We've got a consumer brand that sells hobby kits and beginner model planes, and they want their own micro servo, made by us under contract. It's the 9 gram kind: a pulse comes in, a small arm goes to that angle and stays there. They expect about two million a year. It's a cheap product and people buy them by the handful, so cost leads. They'd like the works to be visible, because schools use these, and they want their name on both long sides.

It has to drop into what people already own. That means a 23.3 × 12.7 mm panel opening, two 2 mm screws 27.8 mm apart, and the common 4.8 mm, 21-tooth output with a 2 mm centre screw. The arm takes 1 mm pushrod wire. The lead has three cores, is at least 150 mm long and ends in a JR plug at 2.54 mm pitch. Keep it within 36 mm over the mounting ears. With the arm on, it may stand 18 mm above the mounting face and 18 mm below it. It should weigh no more than 11 g with arm and plug, not counting the wire. Supply is 4.8 to 6 V, and no more than 0.8 A when jammed. At 4.8 V we promise 0.157 N·m at stall and 500°/s unloaded. It works 0.35 kg at 14.5 mm from the axis, over 90° each side of centre, for pulses of 0.5 to 2.4 ms.

Kids will jam it and walk away. It shouldn't break or cook itself, in a room or in a closed model in the sun at 55 °C. It needn't be waterproof. The factory is a small-parts plastics moulder with a hand assembly line. Their tools open straight, with no side cores, and nobody on the line has time to fit or adjust anything.

## Design

**What the stall asks for**

The working load is small: 0.35 kg × 9.81 × 14.5 mm is 0.050 N·m. The stall sizes the parts, at three times that. A jammed pushrod 14.5 mm out pulls with 0.157 / 0.0145 = 10.8 N. In a hole 4.5 mm out it pulls with 35 N, and that is the side load on the output shaft.

The opening decides the motor. A flat-sided brushed motor, 8 × 10 mm and 12 mm long over its collar, stands upright in a body 12.2 mm wide. It gives 1 mN·m and draws 0.7 A at stall on 4.8 V, and runs at 22,000 rpm free. With 60% of the torque getting through greased plastic gears, I need 157 / 0.6, about 262:1, and the gears below give 261:1. The free speed is then 22,000 / 261 = 84 rpm, or 506°/s, so by sum one ratio serves both promises.

**Four stages on two axes**

Four spur stages of 9:47, 10:38, 8:32 and 7:23 teeth give 260.8:1. Laid in a row, their centres add up to 23.5 mm. With half the motor and the last wheel added, that is 32 mm, which covers the mounting screws. So I stack them on two axes 5.96 mm apart: gears A and C on a fixed pin, gear B and the output gear on the output axis. Motor to output is then 11.4 mm.

Three stages of 6.4:1 would save a gear. But on two shared axes the third wheel lands on the pin, next to the motor. The motor's flat is only 1.5 mm from that axis, so no position sensor fits under the output. Four stages put the output at the free end, with room below it.

Height goes where the load is. The wheel faces are 0.9, 1.0, 2.0 and 3.9 mm, and the modules rise from 0.2 to 0.4. At stall the last stage carries 0.157 / 0.0046 = 34 N. With one tooth carrying and a form factor of about 0.37, that is 34 / (3.9 × 0.4 × 0.37) = 59 MPa. Acetal yields near 65, damp nylon near 45, so the last stage is acetal on both sides.

Gear B is nylon. Its 8-tooth pinion has only 0.27 mm of rim round a 1.4 mm spindle, and nylon fills that where acetal won't in this factory. The motor pinion is nylon too, since it has to stretch over a knurled shaft. With gear A in acetal, the three fast stages are unlike pairs.

On 6 V the same motor would stall a quarter harder, and 59 MPa would become 74. So the controller holds the motor to 4.8 V on any supply.

**The output shaft and its sensor**

A potentiometer directly under the output needs no extra gear, and its 220° track covers the 190° between the stops. Its spindle also serves as the lower output shaft. A plastic stem moulded on the output gear would be cheaper, but it has to pass through gear B, whose pinion is 2.0 mm across its roots. That limits the stem to about 1.4 mm. I estimate the bending at 270 MPa with a stalled pushrod in the outer hole and 500 MPa in the inner one. Acetal is out. Hard-drawn steel yields from 700.

The upper bearing is a 4.9 mm journal in a 5.0 mm bore of the top cover. Bearings are plain throughout, to suit the price. The spindle's flat turns the potentiometer and also sets the output gear's angle, so nobody has to adjust it. Two small crush ribs take up the play on the flat.

A tab on the output gear meets two lugs 5° beyond each end of travel. At stall, with the gear at its lowest, it pushes with 0.157 / 0.0041 = 38 N on 1.35 × 0.75 mm of lug, which is 38 MPa and close to what ABS bears.

**A case that opens straight**

All axes lie on the centre plane, so a clamshell split there would cut every bearing in two. I split the case across instead, into three cups. The middle case has a deck at its top: motor and potentiometer hang below it, gears run above. One moulding thus sets most of the gear spacing. The top cover holds the output bearing and carries the mounting ears, so the upper bearing's load goes straight to the panel.

The case is injection moulded in tinted clear ABS, with 1.1 mm walls in general, a 1.3 mm roof and half a degree of draft. The walls are eased to about 0.9 mm where the wheels and the stop tab pass. The lead leaves through a slot that the bottom cover and middle case close between them, and the potentiometer's hooks catch in windows open through the deck. Neither needs a side core. Gears and horn are moulded too. At two million a year the tools spread thin.

I buy the motor, potentiometer, lead with plug, a ground 1.2 × 14 mm pin and two 1.2 × 20 mm thread-forming screws. The labels are die-cut clear PET film.

**No wires but the lead**

The control board lies across the bottom, 18.5 × 9.2 × 0.8 mm. Motor tags and potentiometer legs come straight down through it and are soldered where they stand. The three 1.1 mm cores are soldered to its other end and squeezed into a 0.9 mm gap on their way out, so a light tug doesn't reach the joints.

**Putting it together**

Press the pin into the deck. Snap in the potentiometer from below, then push in the motor with its pinion on; at 2.4 mm across, the pinion passes the 4 mm collar hole. Grease and drop on gears A, B and C, then press the output gear onto the spindle with an anvil underneath. The top cover follows, then the programmed board with its lead, then the bottom cover. The two screws pass through the bottom cover and the middle case and form their thread in the top cover. Labels and horn come last. For repair, unscrew and pull off the horn, slit the labels at the upper seam and undo the same screws; the top cover then comes off, and the gears after it.

**Check against the brief**

- Opening: met for the body, which is 22.7 × 12.2 mm, 12.4 over the labels, in 23.3 × 12.7. The 1.1 mm lead leaves at one end, where there is 0.6 mm to spare in all, so feeding it through, with the servo tilted, is to be tried on samples; if it catches, the bottom cover needs a groove for it.
- Screws, output spline and plug: met, with 2.2 mm holes 27.8 mm apart, 21 teeth on 4.8 mm round a 1.7 mm pilot, and three sockets at 2.54 mm.
- Pushrod wire: met. The 1 mm wire has to turn in its hole, and a 1.0 mm hole would leave it no play. So the holes are 1.1 mm, which adds 0.1 / 14.5 rad, or 0.4°, of play in the outer hole.
- Over the ears: met, 32.3 mm of 36. Below the mounting face: met, 16 mm of 18. Above it with the horn: met, 15.6 mm of 18.
- Mass: met, 9.8 g of 11 with horn and plug.
- Lead: met, about 180 mm for the 150 asked.
- Supply and jammed current: met at 4.8 V, with 0.7 A of 0.8. At 6 V both rest on the controller's limit and are to be tested.
- Stall torque and speed: 0.157 N·m and 506°/s by sum. Both depend on friction and are to be tested. With nothing in hand for the voltage lost in lead and bridge, or for drag at free speed, the motor needs a stronger winding, to be worked out within 0.8 A.
- Working load: a third of stall; how steadily it is held is to be tested.
- Travel and pulses: 90° each way fits inside the stops. The pulse response depends on the controller's program and is to be tested.
- Jam without breaking: missed by sum in damp air, where gear B's nylon pinion sees about 56 MPa and yields near 45. In a room the acetal teeth have about a tenth in hand and the stop lugs little; at 55 °C all these plastics are weaker, and that margin may be gone. To be tested. Gear B's pinion and gear C's wheel need a face of more than 2.0 × 56 / 45 = 2.5 mm; how much more, and what the last stage and the lugs need, has to be worked out from the yields at 55 °C, with 2.4 mm of height left above the horn. If damp nylon keeps about 30 MPa there and acetal 45, the two faces grow by 1.7 and 1.2 mm, so the ears must also move up the top cover, into the 2 mm left below the mounting face. The model below doesn't have the wider teeth and lugs or the higher ears yet, and they hold up its release.
- Jam without cooking: met by sum for a single jam. After 1.5 s the controller halves the drive, which cuts the heat from 3.4 W to about 0.8 W. In a room I expect that alone to keep the motor under 70 °C, but at 55 °C I estimate that the can would pass ABS's 80 °C after about four minutes. So 20 s into a jam the controller switches the motor off, until the pulse asks for an angle at least 5° away, and the arm doesn't push meanwhile. By then the motor has taken 1.5 × 3.4 + 18.5 × 0.8 = 20 J. If its 3.1 g of metal kept all of that, at about 0.45 J/g for each degree, it would warm by 14 °C, to 69 °C. This is to be tested, also with a stick that is worked against the jam, since each new angle starts the heating again. By the same sum a second jam straight after brings 83 °C, so the controller must also wait until the motor has cooled, which it doesn't yet.
- A name on both sides: each side has a label with room for it; the print is still to be drawn, and it too holds up the release.
- Visible works: met. The three upper wheels show through the case. From the sides, opaque labels would hide gear A's wheel and most of the motor, so the labels are clear film, to be printed with only the name.
- Straight-opening tools, nothing to fit or adjust on the line: met, as all moulds open along the shafts and the spindle's flat sets the angle.
- Cost: not costed; quotes and the line's hours for two million a year are needed before release.

Some weak spots stay open. There is no clutch, so a blow on the horn can strip teeth. I estimate 2.8° of play at the horn, most of it from the plain bearings. If play and mould scatter open the centres by 0.05 mm, the tooth overlap falls to about 1.1 in every stage but the second, which may be heard. The buyer has to be asked about all three; a slip clutch and closer bearings would mend them, at a price.

design.py (build123d, millimetres) builds the pieces and their assembly, and ends with product, the parts list, where each made piece names the folder of its shop programs. Its other words: bodies: what moves as one, the first standing still; joins: how the copies of a body hold; joints: a tree, each at 0 in the pose drawn; couples: gears, screws, belts and cables; cables: drawn only; order: each copy with the way it comes from, and how far; show: about six seconds of the product at work; stands: false if it is held, hung or bolted down; mounted: what a wall, door or bench holds; yearly: how many are made in a year; spec: the ratings, loads, sizes and flows of such a product; drives: what moves each axis; tools: tool points with their payload. Part 1 of 2:

FILE: design.py
"""Micro servo, 9 g: a DC motor turns the horn through four spur stages, and a potentiometer under the output gear closes the loop."""
from math import acos, cos, degrees, hypot, pi, radians, sin, tan

from build123d import *


# Case: outline and levels above the base
LENGTH, WIDTH, CORNER = 22.7, 12.2, 0.7  # at the lower seam, where the case is widest
DRAFT = 0.5
WALL = 1.1
LOWER_SEAM, UPPER_SEAM, ROOF, TOWER_TOP = 5.5, 16.0, 22.7, 26.7
EDGE, SEAM = 0.3, 0.12  # radius of the outer edges; chamfer that marks each seam
COVE = 0.25  # radius between a room's walls and its floor or ceiling
LEAD_IN, FUNNEL = 0.15, 0.3  # chamfer of a bore, and of a mouth that is entered blind
RUN, MOULDED_RUN = 0.06, 0.1  # play on the diameter of a moulded bearing, on a metal and on a moulded shaft
SNUG = 0.03  # play of the motor's bush, and of the gear pin in its top seat
PINION_PRESS, COLLAR_PRESS, SPLINE_PRESS = 0.02, 0.02, 0.06  # interference on the diameter
BITE, CRUSH_RIB_D, RIB_PLAY = 0.04, 0.25, 0.02  # how far a crush rib bites; a ribbed bore is RIB_PLAY over its shaft
END_PLAY = 0.1  # over each gear of a stack
WHEEL_GAP, TIP_GAP = 0.25, 0.15  # round a wheel: to the next wheel, and to a boss or an eased wall

# Gear stages from the motor out: module, teeth of pinion and wheel, pressure angle, their profile shifts, backlash, their tip diameters
# The shift leaves each pinion a rim round its bore. The first two stages have longer teeth, for overlap; the last has a steep flank, for strength.
# The first wheel is shifted further than its pinion, so that the motor stands 0.1 closer and leaves a full end wall.
# The second wheel is nylon, and its stage has the backlash for it to grow 0.7% in damp air.
STAGES = [(0.2, 9, 47, 20, 0.8, -1.26, 0.04, 2.4, 9.38),
          (0.25, 10, 38, 20, 0.6, -0.6, 0.06, 3.22, 9.8),
          (0.3, 8, 32, 20, 0.5, -0.5, 0.04, 3.25, 9.84),
          (0.4, 7, 23, 25, 0.3, -0.3, 0.04, 3.76, 9.7)]
CENTRES = [5.5, 6.0, 6.0, 6.0]  # of each stage
ROOT_GAP = 0.25  # in modules
RATIOS = [wheel / pinion for _, pinion, wheel, *_ in STAGES]

# The three axes stand close by as much as the load pushes the gears apart in their bearings. The moulds hold their spacing to 0.03.
# At 0.05 over its true centres the first stage keeps a contact ratio of 1.13, and the last of 1.06.
PIN_CLOSE, MOTOR_CLOSE = 0.04, 0.02
OUTPUT_X = (LENGTH - WIDTH) / 2
PIN_X = OUTPUT_X - CENTRES[3] + PIN_CLOSE
MOTOR_X = PIN_X - CENTRES[0] + MOTOR_CLOSE
TRAVEL = 90  # to each side of the middle
PULSE_MIN, PULSE_MAX = 500, 2400  # the pulses that command its two ends, in microseconds

# Gears: face of each wheel, and its level; gears A and B rest on bosses of the deck
A_FACE, B_FACE, C_FACE, OUTPUT_FACE = 0.9, 1.0, 2.0, 3.9
A_Z = UPPER_SEAM + 0.2
B_Z = A_Z + A_FACE + WHEEL_GAP
C_Z = B_Z + B_FACE + WHEEL_GAP
OUTPUT_Z = C_Z + C_FACE + WHEEL_GAP
GEARS_TOP = OUTPUT_Z + OUTPUT_FACE
A_SHOULDER_D, A_SHOULDER = 3.8, 0.15  # under gear A's pinion, which stands no higher than wheel B, so that its thin rim fills from the wheel
C_HUB_D, C_HUB = 1.8, WHEEL_GAP - END_PLAY  # under wheel C, down to gear A's pinion and clear of wheel B's tips
PINION_Z, PINION_HEIGHT = UPPER_SEAM + 0.1, 2.0
GATE_POCKET_R, GATE_POCKET_D, GATE_POCKET_DEPTH = 2.7, 1.8, 0.3  # under wheels A, B and C, so that the gate's vestige passes what lies below
PIN_D, PIN_LENGTH, PIN_TOP = 1.2, 14, 26.2

# Output shaft: the micro servo spline, 4.8 mm with 21 teeth, bored for a 2 mm thread-forming horn screw
SPLINE_D, SPLINE_ROOT, SPLINE_TEETH, SPLINE_TOP = 4.8, 4.3, 21, 29.8
JOURNAL_D = 4.9
PILOT_D, PILOT_DEPTH = 1.7, 4.0
STOP_R0, STOP_R1, STOP_HEIGHT, STOP_ARC, OVERTRAVEL = 3.45, 4.8, 0.95, 45, 5  # its face bears 38 MPa at stall

# The potentiometer's spindle is the output's lower shaft: hard-drawn steel, which yields from 700 MPa.
# A stall bends it to 270 MPa with the pushrod in the outer hole, and to 500 MPa in the inner one.
SPINDLE_D, SPINDLE_GRIP = 1.4, 3.9  # its length in the gear
SPINDLE_FLAT, FLAT_LENGTH = 0.5, 1.5  # from the axis; the flat lies deep in the gear, beyond the round seat that takes the bending
SPINDLE_FLOAT, CRUSH_RIB_PITCH = 0.25, 0.55  # room beyond each end of the flat

# Top cover
TOWER_D, NECK_R = 11.9, 0.6
LOBE_D = 5.9
ROOF_WALL, TOWER_WALL = 1.3, 0.9  # the tower is thin only round the last stage and over the stop tab's track
BEARING_D, LUG_ARC, PIN_BOSS_D = 6.7, 28, 2.6
RECESS_LENGTH, RECESS_WIDTH, RECESS_X, RECESS_DEPTH, RECESS_R = 6.1, 9.4, -7.0, 0.15, 0.6
GATE_X, GATE_RING_D, GATE_D, GATE_DEPTH = 1.4, 1.2, 0.6, 0.12
TAB_SPAN, TAB_WIDTH, TAB_HEIGHT, TAB_POCKET = 32.3, 11.8, 2.4, 1.3
MOUNT_PITCH, MOUNT_D, MOUNT_SLOT, MOUNT_BOSS_D = 27.8, 2.2, 1.2, 4.0  # micro servo mount, for 2 mm screws
EJECTOR_D, EJECTOR_DEPTH, EJECTOR_X, EJECTOR_Y = 2.0, 0.05, 13.3, 3.5
ROOF_EJECTORS = [(2.6, -8.0, 2.6), (1.7, -0.5, 3.8)]  # diameter, x and y of each pair

# Corner posts: two carry screws, the other two pegs
POST_X, POST_Y, POST_D = 9.95, 4.7, 2.9
SCREW_POSTS = [(POST_X, -POST_Y), (-POST_X, POST_Y)]
PEG_POSTS = [(POST_X, POST_Y), (-POST_X, -POST_Y)]
SCREW_D, SCREW_LENGTH, SCREW_HEAD_D, SCREW_HEAD = 1.2, 20, 1.8, 0.55
SCREW_PILOT, SCREW_CLEAR, PEG_HEIGHT, PEG_PLAY = 1.0, 1.25, 0.9, 0.1
PEG_HOLE, PEG_HOLE_DEPTH = 1.15, 8.5  # deep, to core out the post

# Base: the front wall runs down unbroken, round a counterbore for its screw's head; the rear screw's head lies in an open notch.
# Behind the front screw's post the lead's end is bevelled, and the gate is sunk in a dimple.
HEAD_SEAT, HEAD_BORE = 0.65, 1.9
BEVEL_LENGTH, BEVEL_HEIGHT = 3.0, 1.8
BASE_DIMPLE_D, BASE_DIMPLE_DEPTH = 2.6, 0.25

# Motor
MOTOR_D, MOTOR_FLATS, MOTOR_LENGTH, MOTOR_CAP = 10, 8, 11.0, 0.8
COLLAR_D, COLLAR_HEIGHT, BUSH_D, BUSH_HEIGHT, REAR_BOSS_D = 4.0, 1.0, 3.2, 1.05, 3.6
SHAFT_D, KNURL_TEETH, KNURL_RISE = 1.0, 8, 0.02
VOLTS, STALL_AMPS, STALL_TORQUE = 4.8, 0.7, 0.157  # the torque at the horn, in N m
STALL_SECONDS, OFF_SECONDS, RESTART_ANGLE = 1.5, 20, 5  # in a jam the controller halves the drive, then switches it off until the pulse asks for an angle this far away
TAG_Y, TAG_WIDTH, TAG_THICK = 3.3, 1.2, 0.3
MOTOR_Z = UPPER_SEAM - WALL  # its front face bears under the deck

# Potentiometer, the hooked kind that is sold for 9 g servos
POT_HEIGHT, POT_FEET, POT_WIDTH, POT_BACK, POT_FRONT, POT_CLIP = 3.6, 0.8, 9.5, 6.0, 4.8, 2.4
POT_ARC = 220  # of its track
POT_Z = MOTOR_Z - POT_FEET - POT_HEIGHT  # its feet bear under the deck
ROTOR_D, ROTOR_HUB_D, POT_FLOOR, POT_NOTCH_X, POT_NOTCH_D = 7.2, 3.6, 0.8, -5.8, 3.3
HOOK_WIDTH, HOOK_THICK, HOOK_Y, HOOK_BARB, HOOK_HEAD, HOOK_SLIT = 3.2, 0.45, 4.85, 0.4, 0.7, 0.4
HOOK_OVERTRAVEL = 0.15  # the barbs pass their ledges by this before the feet land
LEG_X, LEG_PITCH, LEG_WIDTH, LEG_THICK = -0.3, 2.2, 0.55, 0.3

# Inside the middle case and the bottom cover
BULKHEAD_DEPTH, BULKHEAD_THICK, RIB, GUIDE_DEPTH, GUIDE_PITCH, FIT = 5.0, 1.2, 0.8, 5.6, 4.8, 0.1
SEAT_D, SPINDLE_BOSS_D, WINDOW_Y = 2.2, 3.5, 3.8
GATE_GROOVE_WIDTH, GATE_GROOVE_DEPTH = 0.9, 0.3
DECK_BOSS_X, DECK_BOSS_D = PIN_X + 0.2, 3.0  # round the gear pin, set off from the motor
REST_XS, REST_Y, REST_GAP = (-4.6, 4.0), 4.1, 0.15

# Board
BOARD_X0, BOARD_X1, BOARD_WIDTH, BOARD_THICK, BOARD_CLIP, BOARD_R = -9.9, 8.6, 9.2, 0.8, 2.0, 0.8
BOARD_TOP = MOTOR_Z - MOTOR_LENGTH
BOARD_Z = BOARD_TOP - BOARD_THICK
BOSS_HOLE, TAG_SLOT, LEG_HOLE, LEAD_HOLE = 3.8, (1.6, 0.6), 0.8, 0.6
PAD_X, PAD_PITCH = 7.4, 1.5
TAIL = 0.5  # of tags and legs under the board

# Lead and its JR plug, three sockets at 2.54 mm
CORE_D, PINCH = 1.1, 0.2
LEAD_Z = BOARD_TOP + CORE_D / 2
LEAD_SLOT = 3 * CORE_D + 0.1
LEAD_STRAIGHT, LEAD_BEND_R, LEAD_BEND, COIL_R = 26, 8.5, 75, 14  # 180 mm of lead: straight, a bend, then a coil
PLUG_LENGTH, PLUG_WIDTH, PLUG_HEIGHT, PLUG_PITCH, PLUG_KEY = 14, 7.9, 2.6, 2.54, 0.6
CONTACT_LENGTH, CONTACT_SIZE, HEADER_PIN = 11, 1.6, 0.64
COIL_X = LEAD_STRAIGHT + (LEAD_BEND_R + COIL_R) * sin(radians(LEAD_BEND))
COIL_Y = LEAD_BEND_R - (LEAD_BEND_R + COIL_R) * cos(radians(LEAD_BEND))
PLUG_X, PLUG_Y = 37, COIL_Y - COIL_R  # where the lead enters
CONTACT_X = PLUG_X - PLUG_LENGTH + 1

# Horn
HORN_ANGLE, HORN_Z, HORN_HEIGHT = -60, 27.4, 4.2
HORN_SPAN, HUB_D, ARM_THICK, ARM_TIP_D, ARM_ROOT = 32, 7.0, 1.4, 4.0, 5.5
HORN_HOLES, HORN_HOLE_D, HORN_HOLE_R, HORN_HOLE_PITCH = 6, 1.1, 4.5, 2.0  # 1 mm wire turns in them
HORN_BORE, HORN_RECESS_D, HORN_RECESS = 2.4, 4.7, 1.0

# Label
LABEL_LENGTH, LABEL_HEIGHT, LABEL_THICK, LABEL_R, LABEL_Z = 17.6, 14.6, 0.1, 0.5, 10.3

ON_FLOOR = (Align.CENTER, Align.CENTER, Align.MIN)
HANGING = (Align.CENTER, Align.CENTER, Align.MAX)


def lean(height):
    """How far a drafted wall leans in over this height."""
    return height * tan(radians(DRAFT))


def polar(radius, angle):
    return radius * cos(radians(angle)), radius * sin(radians(angle))


def drafted(outline, z, height):
    """A prism on the outline at level z, whose sides lean in along its height, up or down."""
    with BuildPart() as prism:
        extrude(Plane.XY.offset(z) * outline, height)
        draft(prism.faces() - prism.faces().filter_by(Plane.XY), Plane((0, 0, z), z_dir=(0, 0, height)), DRAFT)
    return prism.part


def case_outline(z, inset=0.0):
    """The case's outline at height z; with an inset, that of the room inside it."""
    inset += lean(abs(z - LOWER_SEAM))
    with BuildSketch() as outline:
        RectangleRounded(LENGTH - 2 * inset, WIDTH - 2 * inset, max(CORNER - inset, EDGE))
    return outline.sketch


def room(seam, z, height):
    """The room between the walls and the four corner posts, open at a seam that lies at level z of the piece, and coved at its closed end."""
    outline, pocket = case_outline(seam, WALL), motor_outline(lean(MOTOR_Z - seam))
    holds_motor = seam == LOWER_SEAM
    with BuildSketch() as section:
        add(outline)
        with Locations(*SCREW_POSTS, *PEG_POSTS):
            Circle(POST_D / 2, mode=Mode.SUBTRACT)
        fillet(section.vertices(), WALL / 2)
        if holds_motor:  # its pocket cuts into the walls and two of the posts, and has no cove
            add(Pos(MOTOR_X, 0) * pocket)
    with BuildPart() as space:
        add(drafted(section.sketch, z, height))
        end = space.edges().group_by(Axis.Z)[-1 if height > 0 else 0]
        fillet(end.filter_by_position(Axis.X, PIN_X if holds_motor else -LENGTH, LENGTH), COVE)
    return space.part


def tower_outline(tower_d, lobe_d):
    """The tower round the output gear, with its lobe round the last pinion."""
    with BuildSketch() as outline:
        with Locations((OUTPUT_X, 0)):
            Circle(tower_d / 2)
        with Locations(((OUTPUT_X + PIN_X) / 2, 0)):
            SlotCenterToCenter(OUTPUT_X - PIN_X, lobe_d)
        fillet(outline.vertices().filter_by_position(Axis.X, PIN_X + 0.1, OUTPUT_X), NECK_R)
    return outline.sketch


def sector(inner_r, outer_r, start, arc):
    with BuildSketch() as outline:
        with BuildLine():
            inner, outer = CenterArc((0, 0), inner_r, start, arc), CenterArc((0, 0), outer_r, start, arc)
            Line(inner @ 0, outer @ 0)
            Line(inner @ 1, outer @ 1)
        make_face()
    return outline.sketch


def screw_corner(turn, more=0.0):
    """The corner of the base round a screw's head, in plan: the front one, or the rear one when turned by 180 degrees."""
    reach = POST_D / 2 + more
    with BuildSketch() as outline:
        with Locations(Rot(0, 0, turn) * Pos(POST_X + POST_D, -POST_Y - POST_D)):
            RectangleRounded(2 * (POST_D + reach), 2 * (POST_D + reach), reach)
    return outline.sketch


def base_bevel(wall=0.0):
    """The wedge under the bevel at the lead's end, from the front screw's post to the rear; with a wall, the wedge under its inner face."""
    lift = wall * hypot(BEVEL_LENGTH, BEVEL_HEIGHT) / BEVEL_LENGTH
    toe, heel = LENGTH / 2 - 2 * BEVEL_LENGTH, LENGTH / 2 + BEVEL_LENGTH
    front = WIDTH if wall else POST_Y - POST_D / 2
    with BuildPart() as wedge:
        with BuildSketch(Plane.XZ.offset(front)):
            Polygon((toe, lift - BEVEL_HEIGHT), (heel, lift - BEVEL_HEIGHT), (heel, lift + 2 * BEVEL_HEIGHT), align=None)
        extrude(amount=-front - WIDTH)
    return wedge.part


def gear_outline(module, teeth, pressure_angle, shift, backlash, tip_r, root_r):
    """Involute teeth with round roots, one of them on +x."""
    angle, step = radians(pressure_angle), 360 / teeth
    base_r = module * teeth / 2 * cos(angle)
    foot_r = max(base_r, root_r + 0.3 * module)
    thickness = pi / 2 + 2 * shift * tan(angle) - backlash / module / 2
    flank = []
    for share in (0, 0.12, 0.35, 0.65, 1):
        radius = foot_r + share * (tip_r - foot_r)
        roll = acos(min(base_r / radius, 1))
        flank.append((radius, degrees(thickness / teeth + tan(angle) - angle - tan(roll) + roll)))
    rising, falling = [polar(radius, -half) for radius, half in flank], [polar(radius, half) for radius, half in flank]
    with BuildLine() as tooth:
        Spline(*rising)
        ThreePointArc(rising[-1], (tip_r, 0), falling[-1])
        Spline(*falling[::-1])
        ThreePointArc(falling[0], polar(root_r, step / 2), polar(foot_r, step - flank[0][1]))
    with BuildSketch() as outline:
        make_face([edge.rotate(Axis.Z, k * step) for k in range(teeth) for edge in tooth.edges()])
    return outline.sketch


def pinion_outline(stage):
    module, teeth, _, angle, shift, _, backlash, pinion_d, wheel_d = STAGES[stage]
    return gear_outline(module, teeth, angle, shift, backlash, pinion_d / 2, CENTRES[stage] - wheel_d / 2 - ROOT_GAP * module)


def wheel_outline(stage):
    module, _, teeth, angle, _, shift, backlash, pinion_d, wheel_d = STAGES[stage]
    return gear_outline(module, teeth, angle, shift, backlash, wheel_d / 2, CENTRES[stage] - pinion_d / 2 - ROOT_GAP * module)


def wheel_room(stage, gap):
    """The circle that the case leaves free round a wheel on the gear pin."""
    with BuildSketch() as outline:
        with Locations((PIN_X, 0)):
            Circle(STAGES[stage][-1] / 2 + gap)
    return outline.sketch


def spline_outline(undersize=0.0, turn=0):
    """The 21-tooth serration, with flat crests and roots."""
    step, crest, root = 360 / SPLINE_TEETH, (SPLINE_D - undersize) / 2, (SPLINE_ROOT - undersize) / 2
    tooth = ((root, -0.4), (crest, -0.12), (crest, 0.12), (root, 0.4))
    with BuildSketch() as outline:
        Polygon(*[polar(radius, turn + (k + share) * step) for k in range(SPLINE_TEETH) for radius, share in tooth], align=None)
    return outline.sketch


def spindle_flat_outline(play=0.0):
    """The D section by which the output gear turns the potentiometer."""
    with BuildSketch() as outline:
        Circle((SPINDLE_D + play) / 2)
        with Locations((SPINDLE_FLAT + play / 2, 0)):
            Rectangle(SPINDLE_D, 2 * SPINDLE_D, align=(Align.MIN, Align.CENTER), mode=Mode.SUBTRACT)
    return outline.sketch


def motor_outline(play=0.0):
    with BuildSketch() as outline:
        Circle(MOTOR_D / 2 + play)
        Rectangle(MOTOR_FLATS + 2 * play, 2 * MOTOR_D, mode=Mode.INTERSECT)
        fillet(outline.vertices(), 1)
    return outline.sketch


def make_top_cover():
    """Origin: the middle of its rim, on the upper seam."""
    roof, top = ROOF - UPPER_SEAM, TOWER_TOP - UPPER_SEAM
    ceiling, tower_ceiling, track_ceiling = roof - ROOF_WALL, top - WALL, top - TOWER_WALL
    thrust = GEARS_TOP + END_PLAY - UPPER_SEAM
    track_end = TRAVEL + OVERTRAVEL + STOP_ARC / 2
    lug = sector(JOURNAL_D / 2, (TOWER_D - TOWER_WALL) / 2, track_end, LUG_ARC)
    track = sector(BEARING_D / 2, STOP_R1 + TIP_GAP, -track_end, 2 * track_end)
    inset = TOWER_WALL - lean(ceiling)
    tower_room, wheel_c = tower_outline(TOWER_D - 2 * inset, LOBE_D - 2 * inset), wheel_room(2, TIP_GAP + lean(C_Z + C_FACE - UPPER_SEAM))
    with BuildPart() as cover:
        add(drafted(case_outline(UPPER_SEAM), 0, roof))
        fillet(cover.edges().group_by(Axis.Z)[-1], EDGE)

        # Tower
        add(drafted(tower_outline(TOWER_D, LOBE_D), ceiling, top - ceiling))
        fillet(cover.edges().group_by(Axis.Z)[-1], EDGE)

        # Mounting tabs, cored out from below round a boss
        with BuildPart() as tabs:
            with BuildSketch():
                RectangleRounded(TAB_SPAN, TAB_WIDTH, CORNER)
            extrude(amount=TAB_HEIGHT, taper=DRAFT)
            fillet(tabs.edges().group_by(Axis.Z)[-1], LEAD_IN)
        with BuildSketch(Plane.XZ):  # a blend at each root
            with Locations((LENGTH / 2 - lean(UPPER_SEAM + TAB_HEIGHT + EDGE - LOWER_SEAM) + EDGE, TAB_HEIGHT + EDGE)):
                Rectangle(2 * EDGE, 2 * EDGE, align=Align.MAX)
                Circle(EDGE, mode=Mode.SUBTRACT)
            mirror(about=Plane.YZ)
        extrude(amount=TAB_WIDTH / 2 - CORNER, both=True)
        with BuildSketch():
            RectangleRounded(TAB_SPAN - 2 * WALL, TAB_WIDTH - 2 * WALL, EDGE)
            Rectangle(LENGTH, WIDTH, mode=Mode.SUBTRACT)
            with GridLocations(MOUNT_PITCH, 0, 2, 1):
                Circle(MOUNT_BOSS_D / 2, mode=Mode.SUBTRACT)
        extrude(amount=TAB_POCKET, mode=Mode.SUBTRACT)
        with BuildSketch():
            with GridLocations(MOUNT_PITCH, 0, 2, 1):
                Circle(MOUNT_D / 2)
            with GridLocations(TAB_SPAN, 0, 2, 1):
                Rectangle(TAB_SPAN - MOUNT_PITCH, MOUNT_SLOT)
        extrude(amount=TAB_HEIGHT, mode=Mode.SUBTRACT)

        # Rooms for the gears; the walls are eased where the wheels pass
        add(room(UPPER_SEAM, 0, ceiling), mode=Mode.SUBTRACT)
        add(drafted(tower_room, 0, tower_ceiling), mode=Mode.SUBTRACT)
        extrude(wheel_c, ceiling - 2 * COVE, taper=DRAFT, mode=Mode.SUBTRACT)

        # Output bearing, whose end takes the thrust, and the two lugs that end the stop tab's track
        with BuildSketch(Plane((OUTPUT_X, 0, thrust))):
            add(lug)
            mirror(about=Plane.XZ)
            Circle(BEARING_D / 2)
        extrude(amount=tower_ceiling - thrust)
        extrude(Plane((OUTPUT_X, 0, tower_ceiling)) * track, track_ceiling - tower_ceiling, mode=Mode.SUBTRACT)
        with Locations(Plane((OUTPUT_X, 0, thrust), z_dir=(0, 0, -1))):
            CounterSinkHole((JOURNAL_D + MOULDED_RUN) / 2, JOURNAL_D / 2 + LEAD_IN, top - thrust)

        # Seat for the top of the gear pin
        with Locations((PIN_X, 0, thrust)):
            Cylinder(PIN_BOSS_D / 2, tower_ceiling - thrust, align=ON_FLOOR)
        with Locations(Plane((PIN_X, 0, thrust), z_dir=(0, 0, -1))):
            CounterSinkHole((PIN_D + SNUG) / 2, PIN_D / 2 + LEAD_IN, PIN_TOP + END_PLAY - UPPER_SEAM - thrust)

        # Pilot holes for the screws and pegs
        with Locations(*[Plane((x, y, 0), z_dir=(0, 0, -1)) for x, y in SCREW_POSTS + PEG_POSTS]):
            CounterSinkHole(SCREW_PILOT / 2, SCREW_PILOT / 2 + LEAD_IN, ceiling)

        # Recess in the roof, gate dimple and ejector pads
        with BuildSketch(Plane.XY.offset(roof)):
            with Locations((RECESS_X, 0)):
                RectangleRounded(RECESS_LENGTH, RECESS_WIDTH, RECESS_R)
        extrude(amount=-RECESS_DEPTH, mode=Mode.SUBTRACT)
        with BuildSketch(Plane((GATE_X, 0, top))):
            Circle(GATE_RING_D / 2)
            Circle(GATE_D / 2, mode=Mode.SUBTRACT)
        extrude(amount=-GATE_DEPTH, mode=Mode.SUBTRACT)
        with BuildSketch(Plane.XY.offset(TAB_POCKET)):
            with GridLocations(2 * EJECTOR_X, 2 * EJECTOR_Y, 2, 2):
                Circle(EJECTOR_D / 2)
        with BuildSketch(Plane.XY.offset(ceiling)):
            for d, x, y in ROOF_EJECTORS:
                with Locations((x, y), (x, -y)):
                    Circle(d / 2)
        extrude(amount=EJECTOR_DEPTH, mode=Mode.SUBTRACT)
    return cover.part


def make_middle_case():
    """Origin: the middle of its open rim, on the lower seam."""
    deck = UPPER_SEAM - LOWER_SEAM
    ceiling, pin_foot = deck - WALL, PIN_TOP - PIN_LENGTH - LOWER_SEAM
    a_seat, b_seat, inside = A_Z - UPPER_SEAM, B_Z - UPPER_SEAM, WIDTH / 2 - WALL
    wheel_a = wheel_room(0, TIP_GAP)
    with BuildPart() as case:
        add(drafted(case_outline(LOWER_SEAM), 0, deck))
        chamfer(case.edges().group_by(Axis.Z)[0] + case.edges().group_by(Axis.Z)[-1], SEAM)
        add(room(LOWER_SEAM, 0, ceiling), mode=Mode.SUBTRACT)

        # The bulkhead keeps the motor from turning, and four guides the potentiometer
        with BuildSketch(Plane.XY.offset(ceiling)):
            with Locations((MOTOR_X + MOTOR_FLATS / 2 + FIT + BULKHEAD_THICK / 2, 0)):
                Rectangle(BULKHEAD_THICK, WIDTH - WALL)
        extrude(amount=-BULKHEAD_DEPTH, taper=DRAFT)
        with BuildSketch(Plane((OUTPUT_X, 0, ceiling))):
            with GridLocations(GUIDE_PITCH, POT_WIDTH + RIB + FIT, 2, 2):
                Circle(RIB / 2)
        extrude(amount=-GUIDE_DEPTH, taper=DRAFT)
        with Locations((OUTPUT_X, 0, ceiling - GUIDE_DEPTH)), GridLocations(GUIDE_PITCH, POT_WIDTH + RIB + FIT, 2, 2):
            Cone(FIT / 2, RIB / 2 - lean(GUIDE_DEPTH), RIB, align=HANGING)

        # Seat of the motor's collar
        with Locations(Plane((MOTOR_X, 0, ceiling), z_dir=(0, 0, -1))):
            CounterSinkHole((COLLAR_D - COLLAR_PRESS) / 2, COLLAR_D / 2 + LEAD_IN, WALL)

        # Boss of the gear pin, on which gear A rests; three crush ribs grip the pin, so that the boss does not split
        with BuildSketch(Plane((DECK_BOSS_X, 0, ceiling))):
            Circle(DECK_BOSS_D / 2)
        extrude(amount=pin_foot - ceiling - 0.6, taper=DRAFT)
        with Locations((PIN_X, 0, deck)):
            Cylinder(SEAT_D / 2, a_seat, align=ON_FLOOR)
        with Locations((PIN_X, 0, deck + a_seat)):
            CounterSinkHole((PIN_D + RIB_PLAY) / 2, PIN_D / 2 + LEAD_IN, deck + a_seat - pin_foot)
        with Locations((PIN_X, 0, pin_foot)), PolarLocations((PIN_D + CRUSH_RIB_D) / 2 - BITE, 3):
            Cylinder(CRUSH_RIB_D / 2, deck - pin_foot, align=ON_FLOOR)

        # Groove in which gear A's gate passes over the deck
        with BuildSketch(Plane((PIN_X, 0, deck))):
            Circle(GATE_POCKET_R + GATE_GROOVE_WIDTH / 2)
            Circle(GATE_POCKET_R - GATE_GROOVE_WIDTH / 2, mode=Mode.SUBTRACT)
        extrude(amount=-GATE_GROOVE_DEPTH, mode=Mode.SUBTRACT)

        # Bearing of the potentiometer's spindle, on which gear B rests; it is eased for gear A on the side away from the load
        with BuildSketch(Plane.XY.offset(deck)):
            with Locations((OUTPUT_X, 0)):
                Circle(SPINDLE_BOSS_D / 2)
            add(wheel_a, mode=Mode.SUBTRACT)
        extrude(amount=b_seat)
        with Locations(Plane((OUTPUT_X, 0, ceiling), z_dir=(0, 0, -1))):
            CounterSinkHole((SPINDLE_D + RUN) / 2, SPINDLE_D / 2 + FUNNEL, b_seat + WALL)

        # Windows for the potentiometer's hooks, cut through the cove so that the wall ends in a square ledge, and a ramp at the rim
        with BuildSketch(Plane.YZ.offset(OUTPUT_X)):
            Polygon((WINDOW_Y, ceiling - 2 * COVE), (inside - lean(ceiling - 2 * COVE), ceiling - 2 * COVE), (inside - lean(ceiling), ceiling),
                    (WIDTH / 2, ceiling), (WIDTH / 2, deck), (WINDOW_Y, deck), align=None)
            Polygon((inside - FUNNEL, 0), (inside + FUNNEL, 0), (inside - FUNNEL, 4 * FUNNEL), align=None)
            mirror(about=Plane.YZ)
        extrude(amount=HOOK_WIDTH / 2 + 2 * FIT, both=True, mode=Mode.SUBTRACT)

        # Corner holes, those for the screws cored from both ends, and the pegs that locate the top cover
        with Locations(*[(x, y, deck / 2) for x, y in SCREW_POSTS]):
            Cone(SCREW_CLEAR / 2 + lean(deck / 2), SCREW_CLEAR / 2, deck / 2, align=HANGING, mode=Mode.SUBTRACT)
            Cone(SCREW_CLEAR / 2, SCREW_CLEAR / 2 + lean(deck / 2), deck / 2, align=ON_FLOOR, mode=Mode.SUBTRACT)
        with BuildSketch():
            with Locations(*PEG_POSTS):
                Circle(PEG_HOLE / 2)
        extrude(amount=PEG_HOLE_DEPTH, taper=DRAFT, mode=Mode.SUBTRACT)
        with Locations(*[(x, y, deck) for x, y in PEG_POSTS]):
            Cylinder((SCREW_PILOT - PEG_PLAY) / 2, PEG_HEIGHT, align=ON_FLOOR)
        chamfer(case.edges().filter_by_position(Axis.Z, deck + PEG_HEIGHT - 0.01, deck + PEG_HEIGHT + 0.01), LEAD_IN)

        # Tongue that pinches the lead
        with Locations((LENGTH / 2 - (WALL + SEAM) / 2, 0, 0)):
            Box(WALL - SEAM, LEAD_SLOT - 2 * FIT, LOWER_SEAM - BOARD_TOP - CORE_D + PINCH, align=HANGING)
    return case.part


def make_bottom_cover():
    """Origin: the middle of the base."""
    notch, pad, inside = screw_corner(180), screw_corner(180, WALL), case_outline(LOWER_SEAM, WALL / 2)
    with BuildPart() as cover:
        add(drafted(case_outline(LOWER_SEAM), LOWER_SEAM, -LOWER_SEAM))
        fillet(cover.edges().group_by(Axis.Z)[0], EDGE)
        add(base_bevel(), mode=Mode.SUBTRACT)
        add(room(LOWER_SEAM, LOWER_SEAM, WALL - LOWER_SEAM) - base_bevel(WALL), mode=Mode.SUBTRACT)

        # Gate dimple, with the floor raised behind it
        Cone(BASE_DIMPLE_D / 2, GATE_RING_D / 2, BASE_DIMPLE_DEPTH, align=ON_FLOOR, mode=Mode.SUBTRACT)
        with Locations((0, 0, WALL)):
            Cone(BASE_DIMPLE_D / 2, GATE_RING_D / 2, BASE_DIMPLE_DEPTH, align=ON_FLOOR)

        # Screw holes: a counterbore for the front head, and for the rear one a notch with a pad over it
        with BuildSketch(Plane.XY.offset(WALL)):
            add(pad)
            add(inside, mode=Mode.INTERSECT)
        extrude(amount=HEAD_SEAT)
        extrude(notch, HEAD_SEAT, mode=Mode.SUBTRACT)
        with Locations(SCREW_POSTS[0]):
            Cylinder(HEAD_BORE / 2, HEAD_SEAT, align=ON_FLOOR, mode=Mode.SUBTRACT)
        with Locations(*SCREW_POSTS):
            Cone(SCREW_CLEAR / 2, SCREW_CLEAR / 2 + lean(LOWER_SEAM), LOWER_SEAM, align=ON_FLOOR, mode=Mode.SUBTRACT)

        # Pegs that locate the middle case
        with Locations(*[(x, y, LOWER_SEAM) for x, y in PEG_POSTS]):
            Cylinder((PEG_HOLE - PEG_PLAY) / 2, PEG_HEIGHT, align=ON_FLOOR)
        chamfer(cover.edges().group_by(Axis.Z)[-1], LEAD_IN)

        # Four rests under the board keep the motor's collar from leaving its seat
        rest = WIDTH / 2 - WALL / 2 - REST_Y
        with Locations(*[(x, side * (REST_Y + rest / 2), WALL) for x in REST_XS for side in (-1, 1)]):
            Box(RIB, rest, BOARD_Z - REST_GAP - WALL, align=ON_FLOOR)

        # Slot for the lead
        with Locations((LENGTH / 2, 0, BOARD_TOP)):
            Box(4 * WALL, LEAD_SLOT, LOWER_SEAM, align=ON_FLOOR, mode=Mode.SUBTRACT)
    return cover.part


def make_motor_pinion():
    with BuildPart() as pinion:
        extrude(pinion_outline(0), PINION_HEIGHT)
        with Locations(Plane.XY.reverse()):
            CounterSinkHole((SHAFT_D - PINION_PRESS) / 2, SHAFT_D / 2 + LEAD_IN / 3, PINION_HEIGHT)
    return pinion.part


def compound_gear(stage, face, height, shaft_d, shoulder=0.0, hub=0.0):
    """The wheel of one stage under the pinion of the next, with a shoulder between them or a hub below. Origin: the middle of the wheel's underside."""
    with BuildPart() as gear:
        extrude(wheel_outline(stage), face)
        extrude(Plane.XY.offset(face) * pinion_outline(stage + 1), height - face)
        if shoulder:
            Cylinder(A_SHOULDER_D / 2, face + shoulder, align=ON_FLOOR)
        if hub:
            Cylinder(C_HUB_D / 2, hub, align=HANGING)
        with Locations(Plane.XY.offset(-hub).reverse()):
            CounterSinkHole((shaft_d + RUN) / 2, shaft_d / 2 + LEAD_IN, height + hub)
        with Locations((GATE_POCKET_R, 0)):
            Cone(GATE_POCKET_D / 2, GATE_POCKET_D / 2 - GATE_POCKET_DEPTH, GATE_POCKET_DEPTH, align=ON_FLOOR, mode=Mode.SUBTRACT)
    return gear.part


def make_gear_a():
    return compound_gear(0, A_FACE, B_Z + B_FACE - A_Z, PIN_D, shoulder=A_SHOULDER)


def make_gear_b():
    return compound_gear(1, B_FACE, OUTPUT_Z - END_PLAY - B_Z, SPINDLE_D)


def make_gear_c():
    return compound_gear(2, C_FACE, GEARS_TOP - C_Z, PIN_D, hub=C_HUB)


def make_output_gear():
    """Origin: the middle of the wheel's underside."""
    shoulder, top = TOWER_TOP - OUTPUT_Z, SPLINE_TOP - OUTPUT_Z
    socket = spindle_flat_outline(RIB_PLAY)
    with BuildPart() as gear:
        # Spline, with a lead-in for the horn
        extrude(Plane.XY.offset(shoulder) * spline_outline(), top - shoulder)
        with Locations((0, 0, top)):
            Cone(SPLINE_ROOT / 2 + top, SPLINE_ROOT / 2 - FIT, top + FIT, align=HANGING, mode=Mode.INTERSECT)

        # Wheel, journal and stop tab
        extrude(wheel_outline(3), OUTPUT_FACE)
        Cylinder(JOURNAL_D / 2, shoulder, align=ON_FLOOR)
        extrude(Plane.XY.offset(OUTPUT_FACE) * sector(STOP_R0, STOP_R1, -STOP_ARC / 2, STOP_ARC), STOP_HEIGHT)
        with Locations((0, 0, top)):
            CounterSinkHole(PILOT_D / 2, PILOT_D / 2 + LEAD_IN, PILOT_DEPTH)

        # Socket for the spindle: a round seat, then a D in which two crush ribs on the flat leave no play
        seat = SPINDLE_GRIP - FLAT_LENGTH + SPINDLE_FLOAT
        Cylinder((SPINDLE_D + RIB_PLAY) / 2, seat, align=ON_FLOOR, mode=Mode.SUBTRACT)
        with BuildSketch(Plane.XY.offset(seat)):
            add(socket)
            with Locations((SPINDLE_FLAT - BITE + CRUSH_RIB_D / 2, 0)), GridLocations(0, CRUSH_RIB_PITCH, 1, 2):
                Circle(CRUSH_RIB_D / 2, mode=Mode.SUBTRACT)
        extrude(amount=FLAT_LENGTH, mode=Mode.SUBTRACT)
        Cone(SPINDLE_D / 2 + LEAD_IN, 0, SPINDLE_D / 2 + LEAD_IN, align=ON_FLOOR, mode=Mode.SUBTRACT)
    return gear.part


def make_horn():
    """Origin: the middle of the hub's underside."""
    tip_x, hub = (HORN_SPAN - ARM_TIP_D) / 2, HORN_HEIGHT - ARM_THICK
    with BuildPart() as horn:
        with BuildSketch(Plane.XY.offset(hub)) as arms:
            with BuildLine():
                flank = Line((0, ARM_ROOT / 2), (tip_x, ARM_TIP_D / 2))
                RadiusArc(flank @ 1, (HORN_SPAN / 2, 0), ARM_TIP_D / 2)
                mirror(about=Plane.XZ)
                mirror(about=Plane.YZ)
            make_face()
            Circle(HUB_D / 2)
            fillet(arms.vertices().filter_by_position(Axis.X, -HUB_D / 2 + 0.1, HUB_D / 2 - 0.1), NECK_R)
        extrude(amount=ARM_THICK)
        fillet(horn.edges().group_by(Axis.Z)[-1], LEAD_IN)
        Cone(HUB_D / 2 - lean(hub), HUB_D / 2, hub, align=ON_FLOOR)
        fillet(horn.edges().group_by(Axis.Z)[0], LEAD_IN)

        # Socket for the 4.8 mm, 21-tooth spline, and the seat of a horn screw
        extrude(spline_outline(SPLINE_PRESS, 180), SPLINE_TOP - HORN_Z, mode=Mode.SUBTRACT)
        Cone(SPLINE_D / 2 + LEAD_IN, SPLINE_ROOT / 2 - LEAD_IN, 4 * LEAD_IN, align=ON_FLOOR, mode=Mode.SUBTRACT)
        with Locations((0, 0, HORN_HEIGHT)):
            CounterBoreHole(HORN_BORE / 2, HORN_RECESS_D / 2, HORN_RECESS)

        # Holes for the pushrods
        with Locations(*[(side * (HORN_HOLE_R + k * HORN_HOLE_PITCH), 0, HORN_HEIGHT) for side in (-1, 1) for k in range(HORN_HOLES)]):
            Hole(HORN_HOLE_D / 2)
    return horn.part


def make_label():
    with BuildPart() as label:
        with BuildSketch():
            RectangleRounded(LABEL_LENGTH, LABEL_HEIGHT, LABEL_R)
        extrude(amount=LABEL_THICK)
    return label.part


def make_board():
    """Origin: on its underside, under the middle of the case."""
    with BuildPart() as board:
        with BuildSketch() as outline:
            with Locations(((BOARD_X0 + BOARD_X1) / 2, 0)):
                Rectangle(BOARD_X1 - BOARD_X0, BOARD_WIDTH)
            chamfer(outline.vertices().group_by(Axis.X)[0], BOARD_CLIP)
            chamfer(outline.vertices().group_by(Axis.X)[-1], BOARD_R)
            with Locations((MOTOR_X, 0)):
                Circle(BOSS_HOLE / 2, mode=Mode.SUBTRACT)
                with GridLocations(0, 2 * TAG_Y, 1, 2):
                    SlotOverall(*TAG_SLOT, mode=Mode.SUBTRACT)
            with Locations((LEG_X, 0)), GridLocations(0, LEG_PITCH, 1, 3):
                Circle(LEG_HOLE / 2, mode=Mode.SUBTRACT)
            with Locations((PAD_X, 0)), GridLocations(0, PAD_PITCH, 1, 3):
                Circle(LEAD_HOLE / 2, mode=Mode.SUBTRACT)
        extrude(amount=BOARD_THICK)
    return board.part


def make_gear_pin():
    with BuildPart() as pin:
        Cylinder(PIN_D / 2, PIN_LENGTH, align=ON_FLOOR)
        chamfer(pin.edges().filter_by(GeomType.CIRCLE), PIN_D / 10)
    return pin.part


def make_case_screw():
    """Origin: under the head; the shank points to -z."""
    with BuildPart() as screw:
        Cylinder(SCREW_HEAD_D / 2, SCREW_HEAD, align=ON_FLOOR)
        fillet(screw.edges().group_by(Axis.Z)[-1], SCREW_HEAD / 2)
        Cylinder(SCREW_D / 2, SCREW_LENGTH, align=HANGING)
        chamfer(screw.edges().group_by(Axis.Z)[0], SCREW_D / 4)
        with BuildSketch(Plane.XY.offset(SCREW_HEAD)):  # cross recess PH00
            Rectangle(1.1, 0.3)
            Rectangle(0.3, 1.1)
        extrude(amount=-0.45, mode=Mode.SUBTRACT)
    return screw.part


def make_motor_can():
    """Origin of all motor parts: the middle of the can's front face."""
    with BuildPart() as can:
        extrude(motor_outline(), MOTOR_CAP - MOTOR_LENGTH)
        fillet(can.edges().group_by(Axis.Z)[-1], 0.5)
        Cylinder(COLLAR_D / 2, COLLAR_HEIGHT, align=ON_FLOOR)
        with Locations((0, 0, COLLAR_HEIGHT)):
            CounterBoreHole((SHAFT_D + SNUG) / 2, BUSH_D / 2, COLLAR_HEIGHT)
        with Locations((0, 3.4), (-1.2, -3.2), (1.2, -3.2)):  # vents
            Hole(0.55, 0.4)
        with Locations((0, 0, MOTOR_CAP - MOTOR_LENGTH)), GridLocations(0, MOTOR_D, 1, 2):  # notches that key the end cap
            Box(1.4, 1.0, 1.0, align=ON_FLOOR, mode=Mode.SUBTRACT)
    return can.part


def make_motor_bush():
    with BuildPart() as bush:
        Cylinder(BUSH_D / 2, BUSH_HEIGHT, align=ON_FLOOR)
        chamfer(bush.edges().group_by(Axis.Z)[-1], LEAD_IN)
        Hole((SHAFT_D + SNUG) / 2)
    return bush.part


def make_motor_cap():
    with BuildPart() as cap:
        extrude(Plane.XY.offset(-MOTOR_LENGTH) * motor_outline(), MOTOR_CAP)
        with BuildSketch(Plane.XY.offset(MOTOR_CAP - MOTOR_LENGTH)):
            with GridLocations(0, MOTOR_D, 1, 2):
                Rectangle(1.4, 1.0)
            Circle(MOTOR_D / 2, mode=Mode.INTERSECT)
        extrude(amount=1.0)
        with Locations((0, 0, -MOTOR_LENGTH)):
            Cylinder(REAR_BOSS_D / 2, BOARD_THICK, align=HANGING)
            with GridLocations(0, 2 * TAG_Y, 1, 2):
                Box(TAG_WIDTH, TAG_THICK, MOTOR_CAP / 2, align=ON_FLOOR, mode=Mode.SUBTRACT)
        chamfer(cap.edges().group_by(Axis.Z)[0], LEAD_IN)
        with Locations((0, 0, -MOTOR_LENGTH - BOARD_THICK)), GridLocations(REAR_BOSS_D / 2, 0, 2, 1):  # two pits in the boss
            Cylinder(0.25, BOARD_THICK / 2, align=ON_FLOOR, mode=Mode.SUBTRACT)
    return cap.part


def make_motor_tag():
    """Origin: where it leaves the end cap."""
    with BuildPart() as tag:
        with Locations((0, 0, MOTOR_CAP / 2)):
            Box(TAG_WIDTH, TAG_THICK, MOTOR_CAP / 2 + BOARD_THICK + TAIL, align=HANGING)
        fillet(tag.edges().filter_by(Axis.Y).group_by(Axis.Z)[0], EDGE)
    return tag.part


def make_motor_shaft():
    top = PINION_Z + PINION_HEIGHT - MOTOR_Z
    with BuildPart() as shaft:
        with Locations((0, 0, top)):
            Cylinder(SHAFT_D / 2, top + MOTOR_LENGTH - MOTOR_CAP - END_PLAY, align=HANGING)
        chamfer(shaft.edges().filter_by(GeomType.CIRCLE), SHAFT_D / 10)
        with BuildSketch(Plane.XY.offset(top - EDGE)):  # straight knurl under the pinion
            Polygon(*[polar(SHAFT_D / 2 + KNURL_RISE * (-1) ** k, k * 180 / KNURL_TEETH) for k in range(2 * KNURL_TEETH)], align=None)
        extrude(amount=2 * EDGE - PINION_HEIGHT)
    return shaft.part


def make_pot_body():
    """Origin of the potentiometer's parts: on its axis, at its underside."""
    barb = POT_HEIGHT + POT_FEET + HOOK_OVERTRAVEL
    hook_in = HOOK_Y - HOOK_THICK
    with BuildPart() as body:
        with BuildSketch() as outline:
            with Locations(((POT_FRONT - POT_BACK) / 2, 0)):
                Rectangle(POT_FRONT + POT_BACK, POT_WIDTH)
            chamfer(outline.vertices().group_by(Axis.X)[-1], POT_CLIP)
        extrude(amount=POT_HEIGHT)
        with Locations((0, 0, POT_HEIGHT)):
            CounterBoreHole((ROTOR_HUB_D + MOULDED_RUN) / 2, ROTOR_D / 2 + FIT, POT_HEIGHT - POT_FLOOR)
            with Locations((-5.2, -3.6), (-5.2, 3.6), (3.6, -2.2), (3.6, 2.2)):  # feet that bear under the deck
                Cylinder(0.4, POT_FEET, align=ON_FLOOR)
        with Locations((POT_NOTCH_X, 0, POT_FLOOR)):  # notch that clears the boss of a gear pin
            Cylinder(POT_NOTCH_D / 2, POT_HEIGHT, align=ON_FLOOR, mode=Mode.SUBTRACT)
        with Locations((LEG_X - OUTPUT_X, 0)), GridLocations(0, LEG_PITCH, 1, 3):
            Box(LEG_THICK, LEG_WIDTH, POT_FLOOR / 2, align=ON_FLOOR, mode=Mode.SUBTRACT)

        # Two snap hooks
        with Locations((0, 0, POT_FLOOR)), GridLocations(0, POT_WIDTH, 1, 2):
            Box(HOOK_WIDTH + 2 * LEAD_IN, POT_WIDTH - 2 * (hook_in - HOOK_SLIT), POT_HEIGHT, align=ON_FLOOR, mode=Mode.SUBTRACT)
        with BuildSketch(Plane.YZ):
            Polygon((hook_in, 0), (HOOK_Y, 0), (HOOK_Y, barb), (HOOK_Y + HOOK_BARB, barb), (HOOK_Y + HOOK_BARB, barb + FIT),
                    (HOOK_Y, barb + HOOK_HEAD), (hook_in, barb + HOOK_HEAD), align=None)
            mirror(about=Plane.YZ)
        extrude(amount=HOOK_WIDTH / 2, both=True)
    return body.part


def make_pot_rotor():
    with BuildPart() as rotor:
        Cylinder(ROTOR_HUB_D / 2, POT_HEIGHT, align=ON_FLOOR)
        with Locations((0, 0, POT_HEIGHT)):
            Cylinder(ROTOR_D / 2, POT_HEIGHT - POT_FLOOR - END_PLAY, align=HANGING)
        with Locations((0, 0, POT_HEIGHT)):
            Hole(SPINDLE_D / 2)
    return rotor.part


def make_pot_spindle():
    shoulder = OUTPUT_Z + SPINDLE_GRIP - FLAT_LENGTH - POT_Z
    with BuildPart() as spindle:
        Cylinder(SPINDLE_D / 2, shoulder, align=ON_FLOOR)
        extrude(Plane.XY.offset(shoulder) * spindle_flat_outline(), FLAT_LENGTH)
        chamfer(spindle.edges().group_by(Axis.Z)[-1], LEAD_IN)
    return spindle.part


def make_pot_leg():
    """Origin: where it leaves the body."""
    with BuildPart() as leg:
        with Locations((0, 0, POT_FLOOR / 2)):
            Box(LEG_THICK, LEG_WIDTH, POT_FLOOR / 2 + POT_Z - BOARD_Z + TAIL, align=HANGING)
        chamfer(leg.edges().filter_by(Axis.X).group_by(Axis.Z)[0], LEAD_IN)
    return leg.part


def make_plug_housing():
    """Origin: under the end where the lead enters; it points to -x."""
    with BuildPart() as plug:
        Box(PLUG_LENGTH, PLUG_WIDTH, PLUG_HEIGHT, align=(Align.MAX, Align.CENTER, Align.MIN))
        chamfer(plug.edges().filter_by(Axis.X).group_by(Axis.Z)[0], PLUG_KEY)
        with BuildSketch(Plane.YZ):
            with Locations((0, PLUG_HEIGHT / 2)), GridLocations(PLUG_PITCH, 0, 3, 1):
                Rectangle(CONTACT_SIZE, CONTACT_SIZE)
        extrude(amount=1 - PLUG_LENGTH, mode=Mode.SUBTRACT)
        with BuildSketch(Plane.YZ):
            with Locations((0, PLUG_HEIGHT / 2)), GridLocations(PLUG_PITCH, 0, 3, 1):
                Rectangle(1, 1)
        extrude(amount=-PLUG_LENGTH, mode=Mode.SUBTRACT)
        with Locations((-PLUG_LENGTH / 2 - 1, 0, PLUG_HEIGHT)), GridLocations(0, PLUG_PITCH, 1, 3):  # latch windows
            Box(3, 1.4, PLUG_HEIGHT / 2, align=HANGING, mode=Mode.SUBTRACT)
    return plug.part


def make_plug_contact():
    """Origin: the middle of its mouth; the crimp lies toward +x."""
    with BuildPart() as contact:
        with BuildSketch(Plane.YZ):
            Rectangle(CONTACT_SIZE, CONTACT_SIZE)
        extrude(amount=CONTACT_LENGTH)
        with BuildSketch(Plane.YZ):
            Rectangle(HEADER_PIN, HEADER_PIN)
        extrude(amount=CONTACT_LENGTH / 2, mode=Mode.SUBTRACT)
    return contact.part


def meshed(stage, wheel_angle, toward):
    """The angle at which a stage's pinion meshes with its wheel, from which it lies in direction toward."""
    return toward + 180 + 180 / STAGES[stage][1] - (wheel_angle - toward) * RATIOS[stage]


C_ANGLE = meshed(3, 0, 180)
B_ANGLE = meshed(2, C_ANGLE, 0)
A_ANGLE = meshed(1, B_ANGLE, 180)
MOTOR_ANGLE = meshed(0, A_ANGLE, 180)


def lead_core(side):
    """The way of one core, from its pad through the slot and down the coil to its contact."""
    stations = [(PAD_X, 0, LEAD_Z, 0, PAD_PITCH), (LENGTH / 2 - WALL, 0, LEAD_Z, 0, CORE_D),
                (LENGTH / 2 + 2, 0, LEAD_Z, 0, CORE_D), (LEAD_STRAIGHT, 0, LEAD_Z, 0, CORE_D)]
    steps, sweep = 14, LEAD_BEND + 540
    for share in (k / steps for k in range(steps + 1)):
        heading = LEAD_BEND - share * sweep
        dx, dy = polar(COIL_R, heading + 90)
        stations.append((COIL_X + dx, COIL_Y + dy, LEAD_Z + share * (PLUG_HEIGHT / 2 - LEAD_Z), heading, CORE_D))
    stations += [(x, PLUG_Y, PLUG_HEIGHT / 2, 180, PLUG_PITCH) for x in (PLUG_X + 1, CONTACT_X + CONTACT_LENGTH)]
    way = []
    for x, y, z, heading, pitch in stations:
        dx, dy = polar(side * pitch, heading + 90)
        way.append(["case", [x + dx, y + dy, z], [*polar(1, heading), 0]])
    return way

if __name__ == "__main__":
    label, screw, tag, leg, contact = make_label(), make_case_screw(), make_motor_tag(), make_pot_leg(), make_plug_contact()
    on_side = Location((0, lean(LABEL_Z - LOWER_SEAM) - WIDTH / 2, LABEL_Z), (90 - DRAFT, 0, 0))
    at_motor, at_pot = Location((MOTOR_X, 0, MOTOR_Z)), Location((OUTPUT_X, 0, POT_Z))
    assembly = Compound(children=[
        Location((0, 0, LOWER_SEAM)) * make_middle_case(),  # Middle case-1
        Location((0, 0, UPPER_SEAM)) * make_top_cover(),  # Top cover-1
        Location((0, 0, 0)) * make_bottom_cover(),  # Bottom cover-1
        *[Location((x, y, HEAD_SEAT), (180, 0, 0)) * screw for x, y in SCREW_POSTS],  # Case screw
        *[Rot(0, 0, turn) * on_side * label for turn in (0, 180)],  # Label
        Location((PIN_X, 0, PIN_TOP - PIN_LENGTH)) * make_gear_pin(),  # Gear pin-1
        Location((MOTOR_X, 0, PINION_Z), (0, 0, MOTOR_ANGLE)) * make_motor_pinion(),  # Motor pinion-1
        Location((PIN_X, 0, A_Z), (0, 0, A_ANGLE)) * make_gear_a(),  # Gear A-1
        Location((OUTPUT_X, 0, B_Z), (0, 0, B_ANGLE)) * make_gear_b(),  # Gear B-1
        Location((PIN_X, 0, C_Z), (0, 0, C_ANGLE)) * make_gear_c(),  # Gear C-1
        Location((OUTPUT_X, 0, OUTPUT_Z)) * make_output_gear(),  # Output gear-1
        Location((OUTPUT_X, 0, HORN_Z), (0, 0, HORN_ANGLE)) * make_horn(),  # Horn-1
        at_motor * make_motor_can(),  # Motor can-1
        at_motor * make_motor_bush(),  # Motor bush-1
        at_motor * make_motor_cap(),  # Motor cap-1
        at_motor * make_motor_shaft(),  # Motor shaft-1
        *[Location((MOTOR_X, side * TAG_Y, BOARD_TOP)) * tag for side in (-1, 1)],  # Motor tag
        at_pot * make_pot_body(),  # Potentiometer body-1
        at_pot * make_pot_rotor(),  # Potentiometer rotor-1
        at_pot * make_pot_spindle(),  # Potentiometer spindle-1
        *[Location((LEG_X, side * LEG_PITCH, POT_Z)) * leg for side in (-1, 0, 1)],  # Potentiometer leg
        Location((0, 0, BOARD_Z)) * make_board(),  # Control board-1
        Location((PLUG_X, PLUG_Y, 0)) * make_plug_housing(),  # Plug housing-1
        *[Location((CONTACT_X, PLUG_Y + side * PLUG_PITCH, PLUG_HEIGHT / 2)) * contact for side in (-1, 0, 1)],  # Plug contact
    ])

MOTOR = "brushed DC motor 1012, 8 x 10 x 12 over its collar, knurled 1 mm shaft, 4.8 V, 22000 rpm, 1 mN m and 0.7 A at stall"
POT = f"servo potentiometer 10 mm, 5k linear over {POT_ARC} degrees, {SPINDLE_D} mm hard-drawn steel spindle with a flat, with snap hooks"
PLUG = "JR servo plug, 3 sockets at 2.54 mm, 3 A, crimped to the 28 AWG lead"
BLUE, WHITE = "translucent #2a36b8 plastic", "white plastic"
MOTOR_PARTS = ["Motor can-1", "Motor bush-1", "Motor cap-1", "Motor shaft-1", "Motor tag-1", "Motor tag-2"]
POT_LEGS = [f"Potentiometer leg-{k}" for k in (1, 2, 3)]
UP, DOWN = [0, 0, 1], [0, 0, -1]
OUTER_HOLE = polar(HORN_HOLE_R + (HORN_HOLES - 1) * HORN_HOLE_PITCH, HORN_ANGLE)

product = {
    "name": "Micro servo",
    "yearly": 2000000,
    "pieces": {
        # The case is tinted clear ABS. Nylon and acetal alternate along the train, so that the fast stages are unlike pairs:
        # nylon stretches over the motor's shaft and fills gear B's thin pinion; the last stage is acetal, which is the stronger in damp air.
        "Top cover": {"folder": "top_cover", "material": "ABS", "finish": BLUE},
        "Middle case": {"folder": "middle_case", "material": "ABS", "finish": BLUE},
        "Bottom cover": {"folder": "bottom_cover", "material": "ABS", "finish": BLUE},
        "Motor pinion": {"folder": "motor_pinion", "material": "PA6", "finish": WHITE},
        "Gear A": {"folder": "gear_a", "material": "acetal (POM)", "finish": WHITE},
        "Gear B": {"folder": "gear_b", "material": "PA6", "finish": WHITE},
        "Gear C": {"folder": "gear_c", "material": "acetal (POM)", "finish": WHITE},
        "Output gear": {"folder": "output_gear", "material": "acetal (POM)", "finish": WHITE},
        "Horn": {"folder": "horn", "material": "PA6", "finish": WHITE},
        "Label": {"folder": "label", "material": "PET", "finish": "translucent #f4f6f8 plastic"},  # clear film, so that the works show
        "Control board": {"folder": "control_board", "material": "FR4", "finish": "green plastic"},
        "Gear pin": {"bought": "hardened and ground steel pin 1.2 x 14", "material": "steel", "finish": "steel", "grams": 0.12},
        "Case screw": {"bought": "thread-forming screw for plastics 1.2 x 20, pan head, cross recess", "material": "steel", "finish": "nickel", "grams": 0.19,
                       "threads": [{"male": True, "d": SCREW_D, "pitch": -0.35, "from": [0, 0, 6 - SCREW_LENGTH], "to": [0, 0, -SCREW_LENGTH]}]},
        "Motor can": {"bought": MOTOR, "material": "steel", "finish": "zinc steel", "grams": 3.1},
        "Motor bush": {"bought": MOTOR, "material": "brass", "finish": "brass", "grams": 0.06},
        "Motor cap": {"bought": MOTOR, "material": "PA6", "finish": "black plastic", "grams": 0.12},
        "Motor shaft": {"bought": MOTOR, "material": "steel", "finish": "steel", "grams": 0.085},
        "Motor tag": {"bought": MOTOR, "material": "brass", "finish": "tin", "grams": 0.005},
        "Potentiometer body": {"bought": POT, "material": "PA6", "finish": "#7fd65a plastic", "grams": 0.4},
        "Potentiometer rotor": {"bought": POT, "material": "acetal (POM)", "finish": "black plastic", "grams": 0.17},
        "Potentiometer spindle": {"bought": POT, "material": "steel", "finish": "steel", "grams": 0.17},
        "Potentiometer leg": {"bought": POT, "material": "brass", "finish": "tin", "grams": 0.012},
        "Plug housing": {"bought": PLUG, "material": "PA6", "finish": "black plastic", "grams": 0.2},
        "Plug contact": {"bought": PLUG, "material": "brass", "finish": "tin", "grams": 0.06},
    },
    "bodies": {
        "case": ["Middle case-1"],
        "output": ["Output gear-1", "Horn-1", "Potentiometer rotor-1", "Potentiometer spindle-1"],
        "gear C": ["Gear C-1"],
        "gear B": ["Gear B-1"],
        "gear A": ["Gear A-1"],
        "rotor": ["Motor shaft-1", "Motor pinion-1"],
    },
    "joins": [
        ["Gear pin-1", "Middle case-1", "press"],  # on crush ribs; the pin is also shut in between two blind seats
        ["Motor can-1", "Middle case-1", "press"],  # a light fit, which only centres the collar
        ["Potentiometer body-1", "Middle case-1", "snap"],
        ["Motor pinion-1", "Motor shaft-1", "press"],
        ["Horn-1", "Output gear-1", "press"],  # the user locks it with a 2 mm screw once its angle is chosen
        *[[lead, "Control board-1", "solder"] for lead in ["Motor tag-1", "Motor tag-2", *POT_LEGS]],
        *[[f"Label-{k}", "Middle case-1", "glue"] for k in (1, 2)],  # each also sticks to both covers, across the seams
    ],
    "joints": [
        # The controller ends the travel; the stop tab meets its lugs 5 degrees farther on
        {"name": "output", "type": "hinge", "on": "case", "moves": "output", "at": [OUTPUT_X, 0, TOWER_TOP], "axis": UP, "range": [-TRAVEL, TRAVEL]},
        {"name": "gear C", "type": "hinge", "on": "case", "moves": "gear C", "at": [PIN_X, 0, C_Z], "axis": UP},
        {"name": "gear B", "type": "hinge", "on": "case", "moves": "gear B", "at": [OUTPUT_X, 0, B_Z], "axis": UP},
        {"name": "gear A", "type": "hinge", "on": "case", "moves": "gear A", "at": [PIN_X, 0, A_Z], "axis": UP},
        {"name": "rotor", "type": "hinge", "on": "case", "moves": "rotor", "at": [MOTOR_X, 0, MOTOR_Z], "axis": UP},
    ],
    "couples": [
        {"follows": "gear C", "drive": "output", "ratio": -RATIOS[3], "between": ["Gear C-1", "Output gear-1"]},
        {"follows": "gear B", "drive": "gear C", "ratio": -RATIOS[2], "between": ["Gear B-1", "Gear C-1"]},
        {"follows": "gear A", "drive": "gear B", "ratio": -RATIOS[1], "between": ["Gear A-1", "Gear B-1"]},
        {"follows": "rotor", "drive": "gear A", "ratio": -RATIOS[0], "between": ["Motor pinion-1", "Gear A-1"]},
    ],
    # 1 mN m x 261 x 60% (greased) gives 0.157 N m at stall; 22000 rpm / 261 gives 500 degrees a second. The rating is a third of stall.
    # The controller holds the motor to 4.8 V on any supply, halves that in a lasting stall, and then switches the motor off.
    "drives": [{"joint": "output", "by": ["Motor can-1", "Motor shaft-1"], "rated": 0.052, "peak": STALL_TORQUE, "speed": 500, "brake": False}],
    "tools": [{"on": "Horn-1", "at": [OUTPUT_X + OUTER_HOLE[0], OUTER_HOLE[1], HORN_Z + HORN_HEIGHT], "payload_kg": 0.35}],
    # VIN, 4.8 to 6 V and 0.7 A at stall, comes from the receiver through the plug: red core to J1.2, brown core (ground) to J1.1.
    # VCC, 3.3 V and 5 mA, comes from VIN through the regulator U3 and feeds the controller U1, the bridge's logic and the potentiometer.
    # The motor is driven from VIN by the bridge U2 (1.8 A, with its own dead time), through its two tags soldered into the board.
    # The potentiometer's three legs are soldered into the board: VCC, wiper to U1's analogue input, ground.
    # The set angle, a pulse of 0.5 to 2.4 ms at 50 Hz and 3 to 6 V, comes on the orange core to J1.3 and through R1 to U1's timer.
    "cables": [{"d": CORE_D, "finish": finish, "through": lead_core(side)}
               for side, finish in ((-1, "#f08019 plastic"), (0, "#d8232a plastic"), (1, "#5a3226 plastic"))],
